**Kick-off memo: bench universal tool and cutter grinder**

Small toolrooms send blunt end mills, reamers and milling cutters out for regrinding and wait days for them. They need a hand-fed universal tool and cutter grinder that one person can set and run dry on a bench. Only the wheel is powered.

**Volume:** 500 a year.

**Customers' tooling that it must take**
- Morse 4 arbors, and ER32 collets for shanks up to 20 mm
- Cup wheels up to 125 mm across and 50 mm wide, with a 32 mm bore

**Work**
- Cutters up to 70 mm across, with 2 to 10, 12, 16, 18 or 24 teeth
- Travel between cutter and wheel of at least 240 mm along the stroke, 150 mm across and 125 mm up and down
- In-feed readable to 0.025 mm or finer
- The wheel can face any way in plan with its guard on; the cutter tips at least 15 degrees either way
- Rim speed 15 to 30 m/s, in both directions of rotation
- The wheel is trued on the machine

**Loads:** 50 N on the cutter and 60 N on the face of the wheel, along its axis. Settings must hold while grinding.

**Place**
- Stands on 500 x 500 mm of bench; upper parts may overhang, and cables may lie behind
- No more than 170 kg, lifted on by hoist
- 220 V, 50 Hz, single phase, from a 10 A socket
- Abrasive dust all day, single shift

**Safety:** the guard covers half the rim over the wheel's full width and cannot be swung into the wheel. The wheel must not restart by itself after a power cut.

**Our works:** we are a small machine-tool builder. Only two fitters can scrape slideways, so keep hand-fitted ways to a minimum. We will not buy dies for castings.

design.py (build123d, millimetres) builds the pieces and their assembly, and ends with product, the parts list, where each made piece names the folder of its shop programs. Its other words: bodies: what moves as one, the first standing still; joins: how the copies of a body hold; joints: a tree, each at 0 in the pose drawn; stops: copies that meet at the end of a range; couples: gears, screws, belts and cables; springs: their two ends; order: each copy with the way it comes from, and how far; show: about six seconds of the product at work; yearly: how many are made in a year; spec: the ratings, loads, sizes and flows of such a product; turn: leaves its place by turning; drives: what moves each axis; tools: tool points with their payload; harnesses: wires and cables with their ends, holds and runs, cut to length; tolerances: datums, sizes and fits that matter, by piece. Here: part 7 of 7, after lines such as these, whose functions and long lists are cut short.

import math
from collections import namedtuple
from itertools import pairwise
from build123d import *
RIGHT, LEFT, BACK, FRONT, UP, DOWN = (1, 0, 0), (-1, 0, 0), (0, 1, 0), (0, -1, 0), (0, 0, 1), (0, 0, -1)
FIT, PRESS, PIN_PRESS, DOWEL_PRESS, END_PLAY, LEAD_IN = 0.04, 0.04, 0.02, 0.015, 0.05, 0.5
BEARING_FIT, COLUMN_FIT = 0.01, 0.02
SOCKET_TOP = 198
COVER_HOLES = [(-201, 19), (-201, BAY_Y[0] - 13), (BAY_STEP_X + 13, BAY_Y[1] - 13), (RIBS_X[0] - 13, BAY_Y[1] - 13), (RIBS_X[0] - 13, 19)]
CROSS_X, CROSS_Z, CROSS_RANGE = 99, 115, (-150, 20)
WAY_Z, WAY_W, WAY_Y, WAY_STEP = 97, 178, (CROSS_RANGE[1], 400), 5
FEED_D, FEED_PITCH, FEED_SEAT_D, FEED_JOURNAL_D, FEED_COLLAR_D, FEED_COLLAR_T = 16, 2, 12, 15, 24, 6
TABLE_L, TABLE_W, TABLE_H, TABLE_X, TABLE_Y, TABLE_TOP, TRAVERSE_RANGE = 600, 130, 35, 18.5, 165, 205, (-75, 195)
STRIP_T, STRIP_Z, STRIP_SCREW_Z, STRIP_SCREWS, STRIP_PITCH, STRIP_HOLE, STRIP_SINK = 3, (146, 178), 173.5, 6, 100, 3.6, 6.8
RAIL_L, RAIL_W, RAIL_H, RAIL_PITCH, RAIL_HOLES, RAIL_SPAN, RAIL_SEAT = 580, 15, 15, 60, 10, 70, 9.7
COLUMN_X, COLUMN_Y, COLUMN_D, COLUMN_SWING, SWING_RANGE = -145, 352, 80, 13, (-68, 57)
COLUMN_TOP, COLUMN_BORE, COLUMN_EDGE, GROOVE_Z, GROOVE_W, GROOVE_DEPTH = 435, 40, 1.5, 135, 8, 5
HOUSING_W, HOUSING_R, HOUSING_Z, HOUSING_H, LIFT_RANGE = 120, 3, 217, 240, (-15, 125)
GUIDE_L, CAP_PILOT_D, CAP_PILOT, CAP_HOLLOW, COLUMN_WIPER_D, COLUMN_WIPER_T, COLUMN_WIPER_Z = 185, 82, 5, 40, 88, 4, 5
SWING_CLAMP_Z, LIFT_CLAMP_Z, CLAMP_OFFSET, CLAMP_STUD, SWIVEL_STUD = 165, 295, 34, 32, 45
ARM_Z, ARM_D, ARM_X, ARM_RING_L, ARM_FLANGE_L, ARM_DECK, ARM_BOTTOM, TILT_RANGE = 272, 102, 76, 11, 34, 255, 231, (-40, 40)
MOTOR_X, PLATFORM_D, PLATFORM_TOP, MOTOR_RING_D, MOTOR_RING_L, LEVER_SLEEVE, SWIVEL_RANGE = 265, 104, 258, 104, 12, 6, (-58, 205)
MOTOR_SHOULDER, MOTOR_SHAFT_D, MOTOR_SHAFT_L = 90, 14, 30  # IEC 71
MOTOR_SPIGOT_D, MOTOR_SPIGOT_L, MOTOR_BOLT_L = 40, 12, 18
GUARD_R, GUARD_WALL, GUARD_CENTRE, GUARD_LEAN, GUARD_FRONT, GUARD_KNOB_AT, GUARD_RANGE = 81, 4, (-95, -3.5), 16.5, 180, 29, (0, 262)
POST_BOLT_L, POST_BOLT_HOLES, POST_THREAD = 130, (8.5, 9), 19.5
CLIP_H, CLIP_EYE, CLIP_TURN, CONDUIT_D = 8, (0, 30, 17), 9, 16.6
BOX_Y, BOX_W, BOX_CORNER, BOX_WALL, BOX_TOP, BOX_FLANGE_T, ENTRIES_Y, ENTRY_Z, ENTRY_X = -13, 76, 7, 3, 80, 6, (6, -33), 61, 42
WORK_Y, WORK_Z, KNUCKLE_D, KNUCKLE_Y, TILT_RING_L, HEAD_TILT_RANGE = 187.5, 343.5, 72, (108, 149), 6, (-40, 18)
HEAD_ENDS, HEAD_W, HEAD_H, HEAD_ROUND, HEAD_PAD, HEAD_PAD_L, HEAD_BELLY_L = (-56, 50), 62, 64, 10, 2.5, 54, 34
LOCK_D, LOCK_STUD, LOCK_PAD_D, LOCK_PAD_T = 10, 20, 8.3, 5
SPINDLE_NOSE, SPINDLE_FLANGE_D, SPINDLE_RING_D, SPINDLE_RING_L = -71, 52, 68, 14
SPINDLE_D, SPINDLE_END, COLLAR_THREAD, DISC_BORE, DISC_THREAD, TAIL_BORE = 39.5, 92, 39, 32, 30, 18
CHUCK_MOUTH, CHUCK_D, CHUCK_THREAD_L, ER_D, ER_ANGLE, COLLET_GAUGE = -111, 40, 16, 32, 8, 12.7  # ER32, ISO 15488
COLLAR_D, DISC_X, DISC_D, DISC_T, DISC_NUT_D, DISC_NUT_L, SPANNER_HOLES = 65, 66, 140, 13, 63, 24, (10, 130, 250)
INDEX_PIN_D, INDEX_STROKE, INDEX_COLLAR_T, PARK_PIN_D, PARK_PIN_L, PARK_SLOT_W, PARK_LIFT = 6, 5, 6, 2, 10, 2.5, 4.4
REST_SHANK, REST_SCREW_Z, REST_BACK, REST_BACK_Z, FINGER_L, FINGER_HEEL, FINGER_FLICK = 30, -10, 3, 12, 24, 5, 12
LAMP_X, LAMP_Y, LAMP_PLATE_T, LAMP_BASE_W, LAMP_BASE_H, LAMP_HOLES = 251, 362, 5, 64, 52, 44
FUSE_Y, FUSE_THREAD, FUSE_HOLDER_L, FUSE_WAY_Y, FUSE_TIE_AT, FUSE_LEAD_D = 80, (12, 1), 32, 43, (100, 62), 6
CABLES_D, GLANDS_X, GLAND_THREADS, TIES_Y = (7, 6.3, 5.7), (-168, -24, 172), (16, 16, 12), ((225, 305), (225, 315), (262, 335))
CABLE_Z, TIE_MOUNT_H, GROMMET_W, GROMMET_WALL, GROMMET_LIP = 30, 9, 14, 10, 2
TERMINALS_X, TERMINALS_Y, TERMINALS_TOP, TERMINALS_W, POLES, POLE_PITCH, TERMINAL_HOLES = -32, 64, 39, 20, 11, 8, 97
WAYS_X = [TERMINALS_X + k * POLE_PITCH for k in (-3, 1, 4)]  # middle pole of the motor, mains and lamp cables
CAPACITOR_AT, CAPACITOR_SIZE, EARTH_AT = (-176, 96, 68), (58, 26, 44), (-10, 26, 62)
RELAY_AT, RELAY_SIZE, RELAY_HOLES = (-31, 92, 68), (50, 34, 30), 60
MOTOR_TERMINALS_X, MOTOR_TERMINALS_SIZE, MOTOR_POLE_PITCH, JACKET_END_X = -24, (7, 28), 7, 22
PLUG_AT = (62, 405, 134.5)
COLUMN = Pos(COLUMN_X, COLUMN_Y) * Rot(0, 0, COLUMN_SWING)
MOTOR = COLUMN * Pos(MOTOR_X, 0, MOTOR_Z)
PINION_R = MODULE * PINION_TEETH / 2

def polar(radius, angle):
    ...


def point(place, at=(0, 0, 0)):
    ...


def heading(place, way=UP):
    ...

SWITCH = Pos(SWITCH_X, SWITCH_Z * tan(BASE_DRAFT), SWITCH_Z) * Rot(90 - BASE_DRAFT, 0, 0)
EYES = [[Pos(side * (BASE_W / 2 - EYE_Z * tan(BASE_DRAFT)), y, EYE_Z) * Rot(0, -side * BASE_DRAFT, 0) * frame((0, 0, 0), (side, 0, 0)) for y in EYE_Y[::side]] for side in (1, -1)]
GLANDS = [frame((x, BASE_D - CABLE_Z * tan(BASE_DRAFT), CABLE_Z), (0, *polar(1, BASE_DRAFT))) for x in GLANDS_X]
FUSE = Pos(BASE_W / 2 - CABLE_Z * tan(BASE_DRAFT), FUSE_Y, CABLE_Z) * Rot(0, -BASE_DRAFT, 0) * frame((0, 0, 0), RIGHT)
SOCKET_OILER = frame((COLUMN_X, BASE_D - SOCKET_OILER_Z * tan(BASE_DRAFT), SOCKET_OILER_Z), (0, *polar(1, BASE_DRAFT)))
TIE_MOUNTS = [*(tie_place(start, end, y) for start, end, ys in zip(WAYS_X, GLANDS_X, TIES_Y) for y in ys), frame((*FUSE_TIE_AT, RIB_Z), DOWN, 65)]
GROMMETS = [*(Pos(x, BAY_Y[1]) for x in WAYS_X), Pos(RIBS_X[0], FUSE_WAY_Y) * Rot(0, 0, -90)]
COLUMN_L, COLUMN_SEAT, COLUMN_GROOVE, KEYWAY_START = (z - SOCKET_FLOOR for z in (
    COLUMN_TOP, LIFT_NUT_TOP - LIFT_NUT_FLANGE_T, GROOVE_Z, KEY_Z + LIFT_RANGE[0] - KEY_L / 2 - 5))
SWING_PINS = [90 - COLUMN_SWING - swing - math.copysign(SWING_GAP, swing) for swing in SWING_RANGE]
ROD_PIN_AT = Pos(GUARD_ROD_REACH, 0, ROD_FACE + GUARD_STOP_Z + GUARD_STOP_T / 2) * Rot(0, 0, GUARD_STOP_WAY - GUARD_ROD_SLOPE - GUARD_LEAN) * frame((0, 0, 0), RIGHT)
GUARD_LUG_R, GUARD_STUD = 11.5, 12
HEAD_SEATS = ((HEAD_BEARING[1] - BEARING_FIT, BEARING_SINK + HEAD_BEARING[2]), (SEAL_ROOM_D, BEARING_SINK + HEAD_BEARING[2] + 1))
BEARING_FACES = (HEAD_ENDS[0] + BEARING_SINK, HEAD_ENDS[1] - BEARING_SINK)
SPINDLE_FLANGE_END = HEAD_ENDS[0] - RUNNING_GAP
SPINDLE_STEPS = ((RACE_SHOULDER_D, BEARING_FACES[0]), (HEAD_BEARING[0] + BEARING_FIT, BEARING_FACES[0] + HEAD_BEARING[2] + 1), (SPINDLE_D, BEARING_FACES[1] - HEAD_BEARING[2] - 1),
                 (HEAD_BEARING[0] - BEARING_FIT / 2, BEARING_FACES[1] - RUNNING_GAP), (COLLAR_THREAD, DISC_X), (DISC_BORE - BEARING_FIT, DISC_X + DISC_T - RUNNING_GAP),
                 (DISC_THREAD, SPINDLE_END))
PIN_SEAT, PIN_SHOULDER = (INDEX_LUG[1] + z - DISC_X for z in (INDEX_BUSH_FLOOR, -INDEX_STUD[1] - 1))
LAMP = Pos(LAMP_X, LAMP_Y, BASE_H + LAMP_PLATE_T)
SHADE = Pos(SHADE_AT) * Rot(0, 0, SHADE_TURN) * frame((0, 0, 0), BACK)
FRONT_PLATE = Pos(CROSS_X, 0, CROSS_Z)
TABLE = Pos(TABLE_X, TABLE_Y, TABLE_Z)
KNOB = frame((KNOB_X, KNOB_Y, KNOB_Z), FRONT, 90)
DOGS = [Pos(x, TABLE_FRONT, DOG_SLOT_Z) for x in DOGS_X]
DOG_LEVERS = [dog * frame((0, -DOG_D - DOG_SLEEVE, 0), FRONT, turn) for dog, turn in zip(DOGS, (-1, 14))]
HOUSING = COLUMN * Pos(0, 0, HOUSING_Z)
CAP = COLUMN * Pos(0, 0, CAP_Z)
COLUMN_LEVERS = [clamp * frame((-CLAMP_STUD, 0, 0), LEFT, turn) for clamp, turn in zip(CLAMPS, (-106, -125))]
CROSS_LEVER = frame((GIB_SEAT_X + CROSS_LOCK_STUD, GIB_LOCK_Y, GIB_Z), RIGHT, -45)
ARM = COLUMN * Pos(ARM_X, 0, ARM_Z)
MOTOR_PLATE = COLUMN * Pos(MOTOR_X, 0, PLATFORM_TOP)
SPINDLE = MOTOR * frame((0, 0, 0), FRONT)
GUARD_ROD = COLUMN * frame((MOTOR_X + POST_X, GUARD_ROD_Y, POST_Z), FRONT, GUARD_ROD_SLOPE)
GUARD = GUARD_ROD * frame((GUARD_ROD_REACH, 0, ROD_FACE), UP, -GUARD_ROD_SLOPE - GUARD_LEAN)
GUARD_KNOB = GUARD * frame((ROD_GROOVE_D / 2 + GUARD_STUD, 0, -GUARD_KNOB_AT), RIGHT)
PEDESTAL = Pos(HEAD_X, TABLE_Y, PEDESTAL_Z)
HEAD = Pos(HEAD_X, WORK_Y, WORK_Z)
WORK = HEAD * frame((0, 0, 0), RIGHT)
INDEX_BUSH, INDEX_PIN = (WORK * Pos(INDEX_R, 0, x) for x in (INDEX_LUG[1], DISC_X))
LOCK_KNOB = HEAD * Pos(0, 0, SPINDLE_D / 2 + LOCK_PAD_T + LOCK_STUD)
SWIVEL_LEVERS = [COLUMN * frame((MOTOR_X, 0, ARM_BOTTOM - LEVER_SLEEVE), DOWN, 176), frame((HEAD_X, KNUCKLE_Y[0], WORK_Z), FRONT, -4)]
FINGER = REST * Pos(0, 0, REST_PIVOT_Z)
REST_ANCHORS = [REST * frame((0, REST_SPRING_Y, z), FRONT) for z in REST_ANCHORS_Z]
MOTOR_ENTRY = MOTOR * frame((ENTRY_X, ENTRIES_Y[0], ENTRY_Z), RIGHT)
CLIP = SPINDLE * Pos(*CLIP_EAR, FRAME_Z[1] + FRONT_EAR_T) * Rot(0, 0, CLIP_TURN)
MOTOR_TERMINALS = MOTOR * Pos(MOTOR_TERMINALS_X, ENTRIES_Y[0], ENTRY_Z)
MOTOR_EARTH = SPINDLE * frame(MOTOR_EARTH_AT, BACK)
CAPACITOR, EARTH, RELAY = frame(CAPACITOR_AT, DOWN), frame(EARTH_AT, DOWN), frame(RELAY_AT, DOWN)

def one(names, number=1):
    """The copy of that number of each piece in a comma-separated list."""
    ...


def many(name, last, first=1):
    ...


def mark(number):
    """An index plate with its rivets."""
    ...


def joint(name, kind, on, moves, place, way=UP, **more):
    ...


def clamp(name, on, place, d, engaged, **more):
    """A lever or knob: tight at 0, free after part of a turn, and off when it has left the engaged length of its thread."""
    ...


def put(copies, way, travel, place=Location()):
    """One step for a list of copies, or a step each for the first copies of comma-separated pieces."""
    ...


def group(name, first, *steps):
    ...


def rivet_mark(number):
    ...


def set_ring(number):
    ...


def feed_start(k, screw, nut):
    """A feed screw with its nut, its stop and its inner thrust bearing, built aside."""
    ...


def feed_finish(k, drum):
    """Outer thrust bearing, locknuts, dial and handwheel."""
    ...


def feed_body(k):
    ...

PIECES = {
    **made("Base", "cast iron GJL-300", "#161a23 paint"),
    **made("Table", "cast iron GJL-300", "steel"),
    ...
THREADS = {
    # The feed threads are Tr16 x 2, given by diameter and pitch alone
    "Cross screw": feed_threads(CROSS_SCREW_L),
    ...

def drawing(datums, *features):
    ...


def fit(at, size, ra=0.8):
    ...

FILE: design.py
TOLERANCES = {
    "together": [["Saddle", "Front plate"], ["Pinion", "Traverse shaft"]],
    "Base": drawing([(CROSS_X + WAY_W / 2 - 10, WAY_Y[1] - 10, WAY_Z)], fit((COLUMN_X + COLUMN_D / 2, COLUMN_Y, SWING_CLAMP_Z), "H7", 1.6)),
    "Column": drawing([(0, (COLUMN_D + COLUMN_BORE) / 4, 0)], fit(((COLUMN_D - COLUMN_FIT) / 2, 0, KEYWAY_START), "h5", 0.4)),
    "Column housing": drawing([(0, HOUSING_W / 2 - 10, HOUSING_H)], fit((COLUMN_D / 2, 0, HOUSING_H / 2), "H6", 0.4),
                              fit((CAP_PILOT_D / 2, 0, HOUSING_H - CAP_PILOT / 2), "H7", 1.6)),
    "Column cap": drawing([(0, HOUSING_W / 2 - 10, 0)], fit(((CAP_PILOT_D - FIT) / 2, 0, -CAP_PILOT / 2), "h7", 1.6)),
    "Workhead housing": drawing([(HEAD_ENDS[1], 0, HEAD_H / 2 - 3)], *(fit((x, 0, -HEAD_SEATS[0][0] / 2), "H6") for x in (BEARING_FACES[0] + 3, BEARING_FACES[1] - 3))),
    "Work spindle": drawing([(SPINDLE_FLANGE_D / 2 - 2, 0, SPINDLE_FLANGE_END)], *(fit((-d / 2, 0, end - 3), "h5", 0.4) for d, end in SPINDLE_STEPS[1::2])),
    "Index disc": drawing([(0, DISC_NUT_D / 2, 0)], fit((-DISC_BORE / 2, 0, DISC_T / 2), "H7")),
    "Wheel hub": drawing([(0, MOTOR_SHAFT_D / 2 + 4, 0)], fit((MOTOR_SHAFT_D / 2, 0, MOTOR_SHAFT_L / 2), "H7")),
}

MOTOR_FIXED = [*one("Motor case, Motor stator, Motor winding, Winding sleeve, Motor terminals, Front shield, Rear shield, Front bearing, Rear bearing"),
               *one("Preload washer, Shield circlip, Shaft seal, Motor cowl"), *many("Front shield screw", 3), *many("Rear shield screw", 4), *many("Cowl screw", 2)]
MOTOR_TURNING = one("Motor shaft, Shaft circlip, Motor rotor, Motor fan")
FEED_TURN = 360 / FEED_PITCH  # degrees of a handwheel for 1 mm
KNOB_TURN = math.degrees(1 / PINION_R)  # degrees of the traverse knob for 1 mm
LAMP_ASIDE, PIN_OUT = {"lamp": 50}, {"index pin.slide": INDEX_STROKE}
SADDLE_OUT = {"cross lock": 60, "cross wheel": CROSS_RANGE[0] * FEED_TURN}
HEAD_UP = {**LAMP_ASIDE, "lift clamp": 60, "lift wheel": LIFT_RANGE[1] * FEED_TURN}
DOGS_OPEN = {"left dog lever": 90, "right dog lever": 90, "left dog": -220, "right dog": 100}
SET_UP_CLAMPS = ["left dog lever", "right dog lever", "tilt clamp", "swing clamp", "lift clamp", "motor clamp"]
STROKE = (-70, 40)

# Supply: 220 V 50 Hz from the plug, 3.9 A, through the T6.3 A fuse, which is changed from outside in the right wall of the base.
# No-volt release: the cam switch's zero contact pulls in the relay, which then holds itself; after a power cut the switch must pass through stop.
# Motor: behind the relay, a two-pole cam switch, which reverses the auxiliary winding and its capacitor; five cores in the conduit.
# Lamp: fed ahead of the cam switch, with a switch of its own; three cores. Base and motor case each have an earth screw; the lamp is earthed by its lead.
MOTOR_CORES = (("U1", "brown", 3), ("U2", "blue", 3), ("Z1", "black", 1.5), ("Z2", "grey", 1.5), ("PE", "green-yellow", 0))
MAINS_CORES = (("L", "brown", 3.9), ("N", "blue", 3.9), ("PE", "green-yellow", 0))
LAMP_CORES = (("L1", "brown", 0.1), ("N", "blue", 0.1), ("PE", "green-yellow", 0))


def poles(k, way):
    """The poles of one cable at the rear or the front of the terminal strip."""
    return {"on": "Terminal strip-1", "by": "ferrule", "at": (WAYS_X[k], TERMINALS_Y + way[1] * TERMINALS_W / 2, CABLE_Z), "out": way, "row": RIGHT, "pitch": POLE_PITCH}


def tie(k, d):
    """A cable tie on one of the mounts under the deck."""
    return {"tie": f"Tie mount-{k + 1}", "at": point(TIE_MOUNTS[k], (0, 7, TIE_MOUNT_H + d / 2)), "along": heading(TIE_MOUNTS[k], FRONT)}


def through(k, name):
    """A grommet in the wall of the electrical bay."""
    return {"by": f"{name} grommet-1", "at": point(GROMMETS[k], (0, 0, CABLE_Z)), "along": heading(GROMMETS[k], BACK)}


def lead(name, k, kind, cores, gland_copy, far_ends, outside, wires=(), **holds):
    """A cable from the terminal strip, through its grommet, under the deck and through the rear wall to what it serves."""
    inside = {"bay": through(k, name.split()[0]), **{f"tie {n + 1}": tie(2 * k + n, CABLES_D[k]) for n in range(2)},
              "wall": {"by": gland_copy, "at": point(GLANDS[k], (0, 0, 8)), "along": heading(GLANDS[k])}}
    return {"name": name, "after": "Mains plug-1", "ends": {"strip": poles(k, BACK), **far_ends}, "holds": {**inside, **holds}, "wires": list(wires),
            "runs": [["strip", *(item for leg in zip(INSIDE_LENGTHS[k], inside) for item in leg)], *outside],
            "cables": [{"kind": kind, "d": CABLES_D[k], "from": "strip", "to": "unit",
                        "cores": [[net, str(pin), str(pin), colour, amps] for pin, (net, colour, amps) in enumerate(cores, 1)]}]}


INSIDE_LENGTHS = ((74, 78, 95, 150), (74, 71, 95, 130), (74, 135, 100, 120))  # from the strip to grommet, ties and wall
CONDUIT_WAY = [(-165, 490, 26), (-130, 568, 10), (-48, 600, 9), (35, 575, 14), (48, 525, 65), (18, 492, 135), (9, 475, 200), (8, 444, 268), (20, 406, 322), (43, 373, 365),
               (68, 338, 388), *(point(MOTOR, at) for at in ((-35, -88, 44), (5, -88, 51)))]
CONDUIT_LOOP = [point(MOTOR, at) for at in ((70, -84, 58), (96, -68, 56), (106, -40, 54), (97, -10, 57), (74, 5, 61))]
CORD_WAY = [(-28, 495, 40), (-48, 545, 95), (-58, 515, 170), (-48, 440, 158), (0, 414, 140)]
# The cord's spare length lies in the tray as a coil, tied to the boot of its plug
CORD_COIL = [(108, 429, 133), (160, 415, 131), (168, 364, 125), (120, 332, 125), (5, 332, 125), (-45, 360, 125), (-32, 410, 125), (28, 426, 125), (108, 429, 125),
             (150, 406, 125), (152, 364, 125), (108, 344, 125), (14, 344, 125), (-20, 364, 125), (4, 397, 128)]
LAMP_WAY = [(173, 482, 48), (184, 495, 110), (202, 468, 148), (222, 430, 130)]
SWITCH_TERMINALS = [*((z, y) for z in (-30.5, -43.5, -56.5) for y in (4, 12)), (-43.5, -4)]
HARNESSES = [
    lead("Motor cable", 0, "5x0.75 flexible cable", MOTOR_CORES, "Conduit fitting-1",
         {"unit": {"by": "strip", "body": "wheelhead", "at": point(MOTOR, (JACKET_END_X, ENTRIES_Y[0], ENTRY_Z)), "along": heading(MOTOR, LEFT)},
          "poles": {"on": "Motor terminals-1", "by": "ferrule", "at": point(MOTOR_TERMINALS), "out": heading(MOTOR, RIGHT), "row": heading(MOTOR, BACK), "pitch": MOTOR_POLE_PITCH},
          "case": {"on": "Earth screw-2", "by": "ring M4", "at": point(MOTOR_EARTH, (0, 0, 0.8)), "out": heading(MOTOR, RIGHT), "row": UP}},
         [{"via": ["wall", 1025, *CONDUIT_WAY, "clip", 175, *CONDUIT_LOOP, "box"], "cover": "conduit 12"}, ["box", 28, "unit", 42, "poles"], ["unit", 45, "case"]],
         [[net, f"unit.{pin}", "case.1" if net == "PE" else f"poles.{pin}", f"0.75 mm2 {colour} flex", amps] for pin, (net, colour, amps) in enumerate(MOTOR_CORES, 1)],
         clip={"by": "Conduit clip-1", "at": point(CLIP, CLIP_EYE), "along": heading(MOTOR, RIGHT)},
         box={"by": "Conduit fitting-2", "at": point(MOTOR_ENTRY, (0, 0, 8)), "along": heading(MOTOR_ENTRY, DOWN)}),
    lead("Mains cord", 1, "3x1 flexible cable", MAINS_CORES, "Mains gland-1", {"unit": {"on": "Mains plug-1", "by": "mould", "at": PLUG_AT, "out": LEFT}},
         [["wall", 425, *CORD_WAY, "coil", 970, *CORD_COIL, "unit"]], coil={"tie": "Mains plug-1", "at": point(Pos(PLUG_AT), (5, 9, 0)), "along": (*polar(1, 10), 0)}),
    lead("Lamp cord", 2, "3x0.75 flexible cable", LAMP_CORES, "Lamp gland-1",
         {"unit": {"on": "Lamp base-1", "by": "lead", "at": point(LAMP, (-14, LAMP_BASE_W / 2, 18)), "out": BACK}}, [["wall", 279, *LAMP_WAY, "unit"]]),
    {"name": "Switch wiring", "after": "Earth screw-1",
     "ends": {"motor": poles(0, FRONT), "mains": poles(1, FRONT), "lamp": poles(2, FRONT),
              "switch": {"on": "Switch body-1", "by": "ferrule", "at": point(SWITCH, (21.5, 0, -43.5)), "out": RIGHT,
                         "pins": {str(pin): point(SWITCH, (21.5, y, z)) for pin, (z, y) in enumerate(SWITCH_TERMINALS, 1)}},
              "relay": {"on": "No-volt relay-1", "by": "ferrule", "at": point(RELAY, (0, RELAY_SIZE[1] / 2, 15)), "out": FRONT, "row": RIGHT, "pitch": POLE_PITCH},
              "capacitor": {"on": "Capacitor-1", "by": "lead", "at": point(CAPACITOR, (6 + CAPACITOR_SIZE[0], 0, 12)), "out": RIGHT, "row": BACK, "pitch": 6},
              "fuse": {"on": "Fuse holder-1", "by": "lead", "at": point(FUSE, (0, 0, -FUSE_HOLDER_L)), "out": heading(FUSE, DOWN), "row": BACK, "pitch": 3},
              "earth": {"on": "Earth screw-1", "by": "ring M4", "at": point(EARTH, (0, 0, 0.8)), "out": LEFT, "row": DOWN}},
     "holds": {"a": {"at": (-74, 26, 40), "along": RIGHT}, "b": {"at": (-44, 22, 42), "along": RIGHT}, "bay": through(3, "Side"), "tie": tie(6, FUSE_LEAD_D)},
     "runs": [["switch", 44, "a", 32, "b"], ["a", 34, "motor"], ["a", 125, (-62, 50, 58), (-70, 88, 57), "capacitor"], ["b", 39, "mains"], ["b", 65, "lamp"], ["b", 32, "earth"],
              ["a", 70, "relay"], {"via": ["b", 85, "bay", 72, "tie", 100, "fuse"], "cover": "sleeve"}],
     "wires": [[net, start, end, f"0.75 mm2 {colour} flex", amps] for net, start, end, colour, amps in (
         ("L", "mains.1", "fuse.1", "brown", 3.9), ("L1", "fuse.2", "lamp.1", "brown", 3.9),
         ("L1", "lamp.1", "relay.1", "brown", 3.9), ("L1", "relay.1", "switch.7", "brown", 0.1), ("L2", "relay.2", "switch.1", "brown", 3.9),
         ("L2", "switch.1", "relay.3", "red", 0.1), ("N", "switch.2", "relay.4", "blue", 0.1),
         ("N", "mains.2", "switch.2", "blue", 3.9), ("N", "mains.2", "lamp.2", "blue", 0.1),
         ("U1", "switch.3", "motor.1", "brown", 3), ("U2", "switch.4", "motor.2", "blue", 3), ("Z1", "switch.5", "motor.3", "black", 1.5),
         ("C", "switch.6", "capacitor.1", "black", 1.5), ("Z2", "capacitor.2", "motor.4", "black", 1.5),
         ("PE", "mains.3", "earth.1", "green-yellow", 0), ("PE", "earth.1", "motor.5", "green-yellow", 0), ("PE", "mains.3", "lamp.3", "green-yellow", 0))]},
]

product = {
    "name": "bench universal tool and cutter grinder",
    "yearly": 500,
    "pieces": {name: {**piece, "threads": THREADS[name]} if name in THREADS else piece for name, piece in PIECES.items()},
    "bodies": {
        "frame": ["Base-1"],
        "switch": one("Switch knob, Switch knob screw"),
        "lamp": one("Gooseneck, Lamp shade, Lamp switch, Lamp holder, Bulb"),
        "saddle": [*one("Saddle, Gib, Front plate, Dust tray, Stop block, Mains plug"), *many("Gib screw", 4), *many("Gib nut", 4), *many("Plate screw", 2),
                   *many("Plate dowel", 2), *many("Oiler", 2), *many("Tray screw", 2), *many("Tray lock washer", 2), *many("Way wiper", 2),
                   *many("Wiper spacer", 4), *many("Wiper plate", 2), *many("Wiper screw", 4), "Screw bush-1", "Oiler-4",
                   *many("Buffer plate", 2), *many("Buffer plate screw", 4), *many("Buffer", 2), *many("Buffer stud", 2),
                   *many("Thrust race", 2), *many("Shaft bush", 2), *many("Carriage", 4), *many("Carriage screw", 16), *many("Stop block screw", 2), *mark(1)],
        "cross lock": ["Cross lock lever-1", "Cross lever screw-1"],
        "cross wheel": [*one("Cross screw, Cross dial"), *feed_body(1)],
        "traverse knob": one("Traverse shaft, Pinion, Pinion pin, Traverse knob, Knob screw"),
        "table": [*one("Table, Rack, Workhead foot, Swivel ring, Pedestal bolt, Pedestal washer, Dresser stand, Diamond dresser, Dresser cap, Dresser screw"),
                  *one("Rest foot, Rest post, Rest screw, Finger pin, Anchor screw, Anchor nut, Rest spring"), "Ring screw-3",
                  *many("Rail", 2), *many("Rail screw", 2 * RAIL_HOLES), *many("Rack lug", 2), *many("Lug screw", 4), *many("Rack washer", 2), *many("Rack screw", 2),
                  *many("Dust strip", 2), *many("Strip screw", 2 * STRIP_SCREWS),
                  *many("Slot bolt", 4), *many("Slot washer", 4), *many("Slot nut", 4), *many("Slot key", 2), *many("Slot key screw", 2)],
        "tooth rest": [*one("Rest finger, Rest blade"), *many("Blade screw", 2), *one("Anchor screw, Anchor nut", 2)],
        **{f"{side} dog": one("Dog, Dog bolt, Dog sleeve, Trim screw, Trim nut", k) for k, side in ((1, "left"), (2, "right"))},
        **{f"{side} dog lever": one("Dog lever, Dog lever screw", k) for k, side in ((1, "left"), (2, "right"))},
        "pedestal": ["Pedestal-1", *mark(5)],
        "workhead": [*one("Workhead housing, Tilt ring, Lock pad, Index bush, Index bush nut, Index spring"), *many("Spindle bearing", 2), "Ring screw-4", *mark(6), *mark(7)],
        "tilt clamp": ["Swivel lever-2", "Lever screw-4"],
        "spindle lock": one("Lock knob, Lock stud"),
        "index pin": one("Index pin, Park pin, Index knob"),
        "work spindle": [*one("Work spindle, Spindle ring, Spindle collar, Collar screw, Disc key, Index disc, Disc nut"), "Ring screw-5",
                         *one("Collet chuck, Collet, Collet nut, Drawbolt, Drawbolt nut")],
        "swing clamp": one("Column lever, Lever screw"),
        "column": [*one("Column, Lift nut"), *many("Lift nut screw", 3), *many("Swing stop pin", 2)],
        "housing": [*one("Column housing, Column wiper, Column cap, Guide key, Tilt stop pin, Arm bolt, Arm washer"), *many("Guide key screw", 2), *many("Cap screw", 4),
                    *many("Thrust race", 4, 3), *many("Key jack screw", 4), "Screw bush-2", "Oiler-3", "Oiler-5", "Clamp pad-2", *mark(2), *mark(3)],
        "lift clamp": one("Column lever, Lever screw", 2),
        "lift wheel": [*one("Lift screw, Lift dial"), *feed_body(2)],
        "arm": [*one("Motor arm, Arm ring, Ring screw, Lever sleeve"), *mark(4)],
        "wheelhead": [*one("Motor plate, Motor ring, Lid gasket, Terminal lid, Guard post, Guard rod, Post locknut, Post screw, Conduit clip, Clip screw"), "Conduit fitting-2",
                      *one("Post lock washer, Post bolt, Guard stop"), *many("Post pin", 2), "Collar pin-3", *one("Ring screw, Earth washer, Earth screw", 2),
                      *MOTOR_FIXED, *many("Lid lock washer", 4), *many("Lid screw", 4), *many("Motor washer", 4), *many("Motor bolt", 4)],
        "motor clamp": ["Swivel lever-1", "Lever screw-3"],
        "wheel": [*MOTOR_TURNING, *one("Hub key, Wheel hub, Hub washer, Hub lock washer, Hub screw, Cup wheel, Wheel flange"),
                  *many("Blotter", 2), *many("Flange lock washer", 3), *many("Flange screw", 3)],
        "guard": one("Wheel guard, Guard pin"),
        "guard clamp": one("Guard knob"),
    },

    "joins": [[*one("Switch face, Switch plate"), "snap"], [*one("Mains plug, Dust tray"), "rests"]] + [[a, b, "press"] for a, b in (
        ("Collet chuck-1", "Work spindle-1"),  # a self-holding taper, which the drawbolt pulls tight and forces out again
        ("Collar pin-1", "Stop collar-1"), ("Collar pin-1", "Cross screw-1"), ("Collar pin-2", "Stop collar-2"), ("Collar pin-2", "Lift screw-1"),
        ("Collar pin-3", "Guard stop-1"), ("Collar pin-3", "Guard rod-1"), ("Guard pin-1", "Wheel guard-1"),
        *((pin, seat) for pin in many("Post pin", 2) for seat in one("Motor plate, Guard post")),
        ("Park pin-1", "Index pin-1"), ("Spindle bearing-1", "Workhead housing-1"), ("Spindle bearing-2", "Workhead housing-1"),
        ("Oiler-4", "Saddle-1"), ("Oiler-5", "Column cap-1"), ("Oiler-6", "Base-1"),
        ("Oiler-1", "Saddle-1"), ("Oiler-2", "Saddle-1"), ("Oiler-3", "Column housing-1"), ("Shaft bush-1", "Front plate-1"), ("Shaft bush-2", "Saddle-1"),
        ("Screw bush-1", "Front plate-1"), ("Screw bush-2", "Column cap-1"), ("Swing stop pin-1", "Column-1"), ("Swing stop pin-2", "Column-1"),
        ("Plate dowel-1", "Saddle-1"), ("Plate dowel-2", "Saddle-1"), ("Pinion pin-1", "Pinion-1"), ("Pinion pin-1", "Traverse shaft-1"),
        ("Tilt stop pin-1", "Column housing-1"),
        ("Finger pin-1", "Rest post-1"), ("Dresser cap-1", "Diamond dresser-1"), *((pin, "Base-1") for pin in many("Degree rivet", 4)),
        *((pin, seat) for k, seat in enumerate(one("Front plate, Column cap, Column housing, Motor arm, Pedestal, Workhead housing, Workhead housing"),
            1) for pin in mark(k)[1:]))],
    "joints": [
        joint("switch", "hinge", "frame", "switch", SWITCH, DOWN, range=[-60, 60], holds_by=one("Switch knob, Switch body")),
        joint("lamp", "hinge", "frame", "lamp", LAMP * Pos(0, 0, LAMP_BASE_H + 6), BACK, range=[0, 50], flexes="Gooseneck-1", holds_by=one("Gooseneck, Lamp base")),
        joint("cross slide", "slide", "frame", "saddle", FRONT_PLATE, BACK, range=CROSS_RANGE),
        clamp("cross lock", "saddle", CROSS_LEVER, 8, 32, after={**DOGS_OPEN, "traverse knob": TRAVERSE_RANGE[0] * KNOB_TURN}),
        joint("cross wheel", "hinge", "saddle", "cross wheel", FRONT_PLATE, BACK, range=[v * FEED_TURN for v in CROSS_RANGE], after={"cross lock": 60, **HEAD_UP}),
        joint("traverse", "slide", "saddle", "table", TABLE, RIGHT, range=TRAVERSE_RANGE),
        joint("traverse knob", "hinge", "saddle", "traverse knob", KNOB, DOWN, range=[v * KNOB_TURN for v in TRAVERSE_RANGE], after={**SADDLE_OUT, **DOGS_OPEN}),
        joint("left dog", "slide", "table", "left dog", DOGS[0], RIGHT, range=[-320, 0], after={"left dog lever": 90}, comes_out=True, holds_by=["Dog-1", "Table-1"]),
        joint("right dog", "slide", "table", "right dog", DOGS[1], RIGHT, range=[0, 150], after={"right dog lever": 90}, comes_out=True, holds_by=["Dog-2", "Table-1"]),
        clamp("left dog lever", "left dog", DOG_LEVERS[0], 8, 10, after={"left dog": -220}),
        clamp("right dog lever", "right dog", DOG_LEVERS[1], 8, 10, after={"right dog": 120}),
        # The pedestal bolt is slackened with a spanner first
        joint("workhead swivel", "hinge", "table", "pedestal", PEDESTAL, after={**SADDLE_OUT, "tilt clamp": 90, "tooth rest": FINGER_FLICK},
              holds_by=one("Pedestal, Workhead foot")),
        joint("workhead tilt", "hinge", "pedestal", "workhead", HEAD, BACK, range=HEAD_TILT_RANGE, after={**SADDLE_OUT, "tilt clamp": 90},
              holds_by=one("Workhead housing, Pedestal")),
        clamp("tilt clamp", "workhead", SWIVEL_LEVERS[1], 12, 23),
        clamp("spindle lock", "workhead", LOCK_KNOB, LOCK_D, 10),
        joint("tooth rest", "hinge", "table", "tooth rest", FINGER, LEFT, range=[0, FINGER_FLICK], after=SADDLE_OUT),
        joint("index pin", "turn-slide", "workhead", "index pin", INDEX_PIN, DOWN, range={"slide": [0, INDEX_STROKE], "turn": [0, 360]}, after=PIN_OUT),
        joint("work spindle", "hinge", "workhead", "work spindle", WORK, after={"spindle lock": 90, **PIN_OUT}, holds_by=one("Index pin, Index disc")),
        clamp("swing clamp", "frame", COLUMN_LEVERS[0], 10, 26, after=SADDLE_OUT),
        joint("column swing", "hinge", "frame", "column", COLUMN * Pos(0, 0, SOCKET_TOP), range=SWING_RANGE,
              after={"swing clamp": 60, **HEAD_UP, **SADDLE_OUT, **DOGS_OPEN, "traverse knob": TRAVERSE_RANGE[1] * KNOB_TURN}, holds_by=one("Clamp pad, Column")),
        joint("lift", "slide", "column", "housing", HOUSING, range=LIFT_RANGE),
        clamp("lift clamp", "housing", COLUMN_LEVERS[1], 10, 20, after={**SADDLE_OUT, "swing clamp": 90}),
        joint("lift wheel", "hinge", "housing", "lift wheel", CAP, range=[v * FEED_TURN for v in LIFT_RANGE], after={"lift clamp": 60, **LAMP_ASIDE, **SADDLE_OUT}),
        # The arm bolt is slackened with a spanner first
        joint("arm tilt", "hinge", "housing", "arm", ARM, RIGHT, range=TILT_RANGE, after={**HEAD_UP, **SADDLE_OUT}, holds_by=one("Motor arm, Column housing")),
        # The plate turns through its whole scale with wheel and guard off; with them on, the range ends at the arm and the housing
        joint("motor swivel", "hinge", "arm", "wheelhead", MOTOR_PLATE, range=SWIVEL_RANGE, after={"motor clamp": 90, **HEAD_UP, **SADDLE_OUT},
              holds_by=one("Motor plate, Motor arm")),
        clamp("motor clamp", "wheelhead", SWIVEL_LEVERS[0], 12, 25, after=HEAD_UP),
        joint("wheel", "hinge", "wheelhead", "wheel", SPINDLE),
        joint("guard", "hinge", "wheelhead", "guard", GUARD, DOWN, range=GUARD_RANGE, after={"guard clamp": 90, **LAMP_ASIDE}, holds_by=one("Guard knob, Guard rod")),
        clamp("guard clamp", "guard", GUARD_KNOB, 6, GUARD_STUD),
    ],
    "couples": [
        {"follows": "cross slide", "drive": "cross wheel", "ratio": 1 / FEED_TURN, "between": one("Cross nut, Cross screw")},
        {"follows": "lift", "drive": "lift wheel", "ratio": 1 / FEED_TURN, "between": one("Lift nut, Lift screw")},
        {"follows": "traverse", "drive": "traverse knob", "ratio": 1 / KNOB_TURN, "between": one("Rack, Pinion")},
    ],
    "stops": [{"joint": name, "at": at, "between": pair} for name, at, pair in (
        ("cross slide", CROSS_RANGE[0], one("Stop collar, Cross nut")), ("cross slide", CROSS_RANGE[1], one("Front plate, Base")),
        ("traverse", TRAVERSE_RANGE[0], one("Buffer, Rack lug", 2)), ("traverse", TRAVERSE_RANGE[1], one("Buffer, Rack lug")),
        *(("guard", at, one("Guard pin, Guard stop")) for at in GUARD_RANGE),
        ("lift", LIFT_RANGE[0], one("Lift screw, Lift nut")), ("lift", LIFT_RANGE[1], ["Stop collar-2", "Lift nut-1"]),
        ("left dog", 0, one("Trim screw, Stop block")), ("right dog", 0, ["Trim screw-2", "Stop block-1"]), ("index pin.slide", 0, one("Index pin, Index disc")),
        ("index pin.slide", INDEX_STROKE, one("Index pin, Index bush")), *(("tooth rest", at, one("Rest finger, Rest post")) for at in (0, FINGER_FLICK)),
        *(("column swing", at, [pin, "Column stop screw-1"]) for at, pin in zip(SWING_RANGE, many("Swing stop pin", 2))),
        *(("arm tilt", at, one("Motor arm, Tilt stop pin")) for at in TILT_RANGE))],
    "springs": [{"copy": "Index spring-1", "from": ["workhead", point(INDEX_PIN, (0, 0, PIN_SEAT))], "to": ["index pin", point(INDEX_PIN, (0, 0, -INDEX_COLLAR_T))]},
                {"copy": "Rest spring-1", "from": ["table", point(REST_ANCHORS[0])], "to": ["tooth rest", point(REST_ANCHORS[1])]}],
    "harnesses": HARNESSES,
    "tolerances": TOLERANCES,
    "drives": [{"joint": "wheel", "by": one("Motor case, Motor shaft"), "rated": 1.87, "peak": 3.2, "speed": 2800 * 6, "brake": False}],
    "tools": [{"on": "Collet chuck-1", "at": point(WORK, (0, 0, CHUCK_MOUTH)), "payload_kg": 5}],
    "order": [
        {"put": ["Base-1"]},
        *put(many("Lifting eye", 2), UP, 25, EYES[0][0]), *put(many("Lifting eye", 4, 3), UP, 25, EYES[1][0]), *put(["Oiler-6"], UP, 15, SOCKET_OILER),
        *put("Switch body", FRONT, 75, SWITCH), *put("Switch plate", UP, 20, SWITCH), *put(many("Switch screw", 4), UP, 30, SWITCH),
        *put("Switch face, Switch knob, Switch knob screw", UP, 40, SWITCH), *put("Fuse holder, Fuse, Fuse cap", UP, 40, FUSE), *put("Side grommet", DOWN, 45),
        *put(one("Conduit fitting, Mains gland, Lamp gland"), UP, 15, GLANDS[0]), *put([*one("Capacitor, No-volt relay, Earth washer"), *many("Tie mount", 7)], DOWN, 75),
        *put([*one("Capacitor screw, Earth screw"), *many("Relay screw", 2), *many("Tie mount screw", 7)], DOWN, 85),
        *put(one("Terminal strip, Motor grommet, Mains grommet, Lamp grommet"), DOWN, 45), *put(many("Terminal screw", 2), DOWN, 50),
        # Cross slide and traverse drive
        *feed_start(1, "Cross screw", "Cross nut"), *put("Nut shim", UP, 30), *put(["@cross screw"], UP, 50),
        *group("saddle", "Saddle", *put([*many("Oiler", 2), "Oiler-4"], UP, 15), *put(["Shaft bush-2"], BACK, 65), *put("Pinion", UP, 40), *put("Traverse shaft", FRONT, 200),
               *put("Pinion pin", UP, 30),
               *(step for k, way in ((1, LEFT), (2, RIGHT)) for lot in (one("Buffer plate", k), many("Buffer plate screw", 2 * k, 2 * k - 1), one("Buffer, Buffer stud", k))
                 for step in put(lot, way, 25)),
               *put(many("Carriage", 4), UP, 20), *put(many("Carriage screw", 16), UP, 35), *put("Stop block", UP, 20), *put(many("Stop block screw", 2), UP, 65)),
        *put(["@saddle"], BACK, 410), *put("Gib", BACK, 400), *put(many("Gib screw", 4), RIGHT, 40), *put(many("Gib nut", 4), RIGHT, 15),
        *put("Cross lock lever", RIGHT, 45), *put(["Cross lever screw-1"], RIGHT, 15),
        *put(many("Way wiper", 2), BACK, 100), *put(many("Wiper spacer", 4), BACK, 15), *put(many("Wiper plate", 2), BACK, 100), *put(many("Wiper screw", 4), BACK, 15),
        *put("Dust tray", UP, 40), *put(many("Tray lock washer", 2), BACK, 10), *put(many("Tray screw", 2), BACK, 15),
        *group("front plate", "Front plate", *put("Shaft bush, Screw bush", FRONT, 20), *rivet_mark(1)),
        *put(["@front plate"], FRONT, 90), *put(many("Plate dowel", 2), FRONT, 30), *put(many("Plate screw", 2), FRONT, 35),
        *feed_finish(1, "Cross dial"), *put("Traverse knob", FRONT, 40), *put("Knob screw", DOWN, 25),
        # The cross nut, now centred by its screw, is fixed through the saddle
        *put(many("Cross nut screw", 2), UP, 70),
        # Table
        *group("rack", "Rack", *(step for copy in one("Rack lug, Rack washer, Rack screw", 2) for step in put([copy], RIGHT, 30))),
        *group("table", "Table", *put(many("Rail", 2), DOWN, 20), *put(many("Rail screw", 2 * RAIL_HOLES), DOWN, 25), *put(["@rack"], DOWN, 30),
               *put(many("Lug screw", 4, 3), DOWN, 30)),
        *put(["@table"], RIGHT, 480), *put("Rack lug, Rack washer, Rack screw", LEFT, 30), *put(many("Lug screw", 2), DOWN, 30),
        *put("Dust strip", UP, 70), *put(many("Strip screw", STRIP_SCREWS), FRONT, 15), *put(["Dust strip-2"], UP, 70),
        *put(many("Strip screw", 2 * STRIP_SCREWS, STRIP_SCREWS + 1), BACK, 15),
        *(step for k, out, back, run in ((1, LEFT, RIGHT, 380), (2, RIGHT, LEFT, 210)) for step in (
            {"group": f"dog {k}", "steps": [{"put": one("Dog", k)}, *put(one("Trim screw", k), out, 50), *put(one("Trim nut", k), back, 20), *put(one("Dog bolt", k), BACK, 60),
                                            *(s for copy in one("Dog sleeve, Dog lever, Dog lever screw", k) for s in put([copy], FRONT, 25))]},
            *put([f"@dog {k}"], out, run))),
        # Column
        *group("column", "Column", *(step for pin, angle in zip(many("Swing stop pin", 2), SWING_PINS) for step in put([pin], (*polar(1, angle), 0), 20, COLUMN))),
        *put("Degree plate", UP, 15), *put(many("Degree rivet", 4), UP, 10), *put(["@column"], UP, 110), *put("Column stop screw, Jam screw", BACK, 40),
        *put("Clamp pad, Column lever, Lever screw", LEFT, 60),
        *feed_start(2, "Lift screw", "Lift nut"), *put(["@lift screw"], UP, 190), *put(many("Lift nut screw", 3), UP, 30),
        *group("housing", "Column housing", *put("Column wiper", DOWN, 15), *put(["Oiler-3"], LEFT, 15, COLUMN), *put("Tilt stop pin", RIGHT, 20, COLUMN), *rivet_mark(3)),
        *put(["@housing"], UP, 330), *put("Guide key", BACK, 30, COLUMN), *put(many("Key jack screw", 4), BACK, 15, COLUMN), *put(many("Guide key screw", 2), BACK, 20, COLUMN),
        *(step for copy in one("Clamp pad, Column lever, Lever screw", 2) for step in put([copy], LEFT, 60, COLUMN)),
        *group("cap", "Column cap", *put(["Screw bush-2"], UP, 30), *put(["Oiler-5"], BACK, 15, COLUMN), *rivet_mark(2)),
        *put(["@cap"], UP, 90), *put(many("Cap screw", 4), UP, 30), *feed_finish(2, "Lift dial"),
        # Wheelhead
        *group("motor plate", "Motor plate", *put("Motor ring", DOWN, 30), *set_ring(2), *put(many("Post pin", 2), FRONT, 15, COLUMN), *put("Guard post", FRONT, 20, COLUMN),
               *put("Post lock washer, Post bolt", BACK, POST_BOLT_L + 5, COLUMN)),
        *group("arm", "Motor arm", *put("Arm ring", LEFT, 20, COLUMN), *set_ring(1), *rivet_mark(4), *put(["@motor plate"], UP, 30),
               *put("Lever sleeve, Swivel lever", DOWN, 50), *put(["Lever screw-3"], DOWN, 15)),
        *put(["@arm"], RIGHT, 20, COLUMN), *put("Arm washer, Arm bolt", RIGHT, 55, COLUMN),
        *put(MOTOR_FIXED + MOTOR_TURNING, UP, 40),
        *({"put": many(name, first + 1, first), "path": [(0, 0, rise), heading(COLUMN, (aside, 0, 0))]}
          for name, rise in (("Motor washer", 2), ("Motor bolt", MOTOR_BOLT_L + 0.2)) for first, aside in ((1, -35), (3, 35))),
        *put("Conduit clip, Clip screw", UP, 20, SPINDLE), *put("Hub key", LEFT, 10, SPINDLE),
        *put("Wheel hub, Hub washer, Hub lock washer, Hub screw, Blotter, Cup wheel", UP, 35, SPINDLE),
        *put(["Blotter-2"], UP, 45, SPINDLE), *put("Wheel flange", UP, 45, SPINDLE), *put(many("Flange lock washer", 3), UP, 50, SPINDLE),
        *put(many("Flange screw", 3), UP, 50, SPINDLE), *put("Guard rod", RIGHT, 40, GUARD_ROD), *put("Post locknut, Post screw", UP, 15, GUARD_ROD),
        *put("Guard stop", UP, 70, GUARD), *put(["Collar pin-3"], UP, 25, GUARD_ROD * ROD_PIN_AT), *group("guard", "Wheel guard", *put("Guard pin", DOWN, 20, GUARD)),
        *put(["@guard"], UP, 70, GUARD), *put("Guard knob", UP, 15, GUARD_KNOB), *put(["Earth washer-2"], UP, 30), *put(["Earth screw-2"], UP, 35),
        # Workhead, dresser stand and tooth rest
        *put(many("Slot bolt", 2), RIGHT, 400), *put(many("Slot bolt", 4, 3), LEFT, 200),
        *group("work spindle", "Work spindle", *put("Spindle ring", LEFT, 25), *set_ring(5), *put("Spindle bearing", RIGHT, 160)),
        *group("index pin", "Index bush", *put("Index spring, Index pin", RIGHT, 65), *put("Park pin", BACK, 15)),
        *group("head", "Workhead housing", *put("Tilt ring", FRONT, 30), *set_ring(4), *rivet_mark(6), *rivet_mark(7), *put(["@work spindle"], LEFT, 160),
               *put(["Spindle bearing-2"], RIGHT, 60), *put("Spindle collar", RIGHT, 50), *put("Collar screw", (*polar(1, SPANNER_HOLES[0]), 0), 15, WORK),
               *put("Disc key", BACK, 10), *put(["@index pin"], RIGHT, 45), *put("Index bush nut", LEFT, 30), *put("Index knob", LEFT, 15),
               *put("Index disc", RIGHT, 35), *put("Collet chuck", LEFT, 110),
               *put("Drawbolt, Disc nut, Drawbolt nut", RIGHT, 105), *put(one("Collet, Collet nut"), LEFT, 35), *put("Lock pad", UP, 20), *put(one("Lock knob, Lock stud"), UP, 20)),
        *group("workhead", "Workhead foot", *put(many("Slot key", 2), DOWN, 15), *put(many("Slot key screw", 2), DOWN, 20), *put("Swivel ring", UP, 30), *set_ring(3),
               *put("Pedestal", UP, 30), *rivet_mark(5), *put("Pedestal washer, Pedestal bolt", UP, 45),
               *put(["@head"], BACK, 30), *put(["Swivel lever-2"], FRONT, 50), *put(["Lever screw-4"], FRONT, 15)),
        *put(["@workhead"], UP, 50), *put("Dresser stand, Rest foot", UP, 45), *put(many("Slot washer", 4), UP, 25), *put(many("Slot nut", 4), UP, 25),
        *put("Diamond dresser, Dresser cap", UP, 30), *put("Dresser screw", LEFT, 20),
        *group("tooth rest", "Rest post", *put("Rest finger", UP, 20), *put("Finger pin", LEFT, 20), *put("Rest blade", BACK, 12), *put(many("Blade screw", 2), BACK, 12),
               *put(many("Anchor nut", 2), FRONT, 10), *put(many("Anchor screw", 2), FRONT, 15), *put("Rest spring", FRONT, 15)),
        *put(["@tooth rest"], UP, 35), *put("Rest screw", BACK, 12),
        # Lamp and covers
        *group("lamp", "Lamp base, Gooseneck, Lamp shade, Lamp switch, Lamp holder", *put("Bulb", DOWN, 100, SHADE),
               *put("Lamp plate", DOWN, 10), *put(many("Lamp screw", 4), DOWN, 20)),
        *put(["@lamp"], UP, 20), *put(many("Lamp plate screw", 2), UP, 15), *put(["Conduit fitting-2"], UP, 15, MOTOR_ENTRY),
        {"put": one("Mains plug"), "path": [(0, 0, 19), (0, 70, 0)]},
        *put("Lid gasket, Terminal lid", UP, 20), *put(many("Lid lock washer", 4), UP, 20), *put(many("Lid screw", 4), UP, 35),
        *put("Bottom cover", DOWN, 15), *put(many("Cover lock washer", len(COVER_HOLES)), DOWN, 10), *put(many("Cover screw", len(COVER_HOLES)), DOWN, 15),
    ],
    "show": [
        {"light": True, "seconds": 0.2},
        {"move": {**dict.fromkeys(SET_UP_CLAMPS, 90), "spindle lock": 90, "cross lock": 60}, "seconds": 0.4},
        {"move": {"cross wheel": -150 * FEED_TURN, "lift wheel": 75 * FEED_TURN, "left dog": -STROKE[1], "right dog": -STROKE[0], "tooth rest": FINGER_FLICK}, "seconds": 1.1},
        {"move": {"workhead swivel": -120, "workhead tilt": -5, "traverse knob": STROKE[0] * KNOB_TURN, "column swing": -COLUMN_SWING, "motor swivel": COLUMN_SWING,
                  "arm tilt": -3}, "seconds": 1},
        {"move": {"cross wheel": -113 * FEED_TURN, "lift wheel": -8 * FEED_TURN, "tooth rest": 0}, "seconds": 0.8},
        {"move": {**dict.fromkeys(SET_UP_CLAMPS, 0), "switch": 60}, "seconds": 0.4},
        {"move": {"wheel": 900, "traverse knob": STROKE[1] * KNOB_TURN}, "seconds": 0.9, "steady": True},
        {"move": {"wheel": 1500, "traverse knob": STROKE[0] * KNOB_TURN, **PIN_OUT}, "seconds": 0.6, "steady": True},
        {"move": {"wheel": 1900, "work spindle": 90}, "seconds": 0.4, "steady": True},
        {"move": {"wheel": 2800, "traverse knob": STROKE[1] * KNOB_TURN, "index pin.slide": 0}, "seconds": 0.9, "steady": True},
    ],
    "spec": {
        "grams": 145000,
        "volts": 220, "watts": 550, "rpm": 2800,
        "mates": [["Work spindle-1", "MT4 socket"], ["Collet chuck-1", "MT4 shank"], ["Collet chuck-1", "ER32 chuck"], ["Table-1", "T-slot 14"], ["Motor plate-1", "IEC 71 base"]],
        "work": [{"drive": drive, "by": "hand", "out": out, "travel": high - low, "newtons": newtons} for drive, out, (low, high), newtons in (
            ("cross wheel", "cross slide", CROSS_RANGE, 500), ("lift wheel", "lift", LIFT_RANGE, 400), ("traverse knob", "traverse", TRAVERSE_RANGE, 50))],
        "loads": [{"on": "Collet nut-1", "newtons": 50, "way": DOWN}, {"on": "Cup wheel-1", "newtons": 60, "way": heading(SPINDLE, DOWN)},
                  {"joint": "wheel", "newton_metres": 3.2}],
    },
}
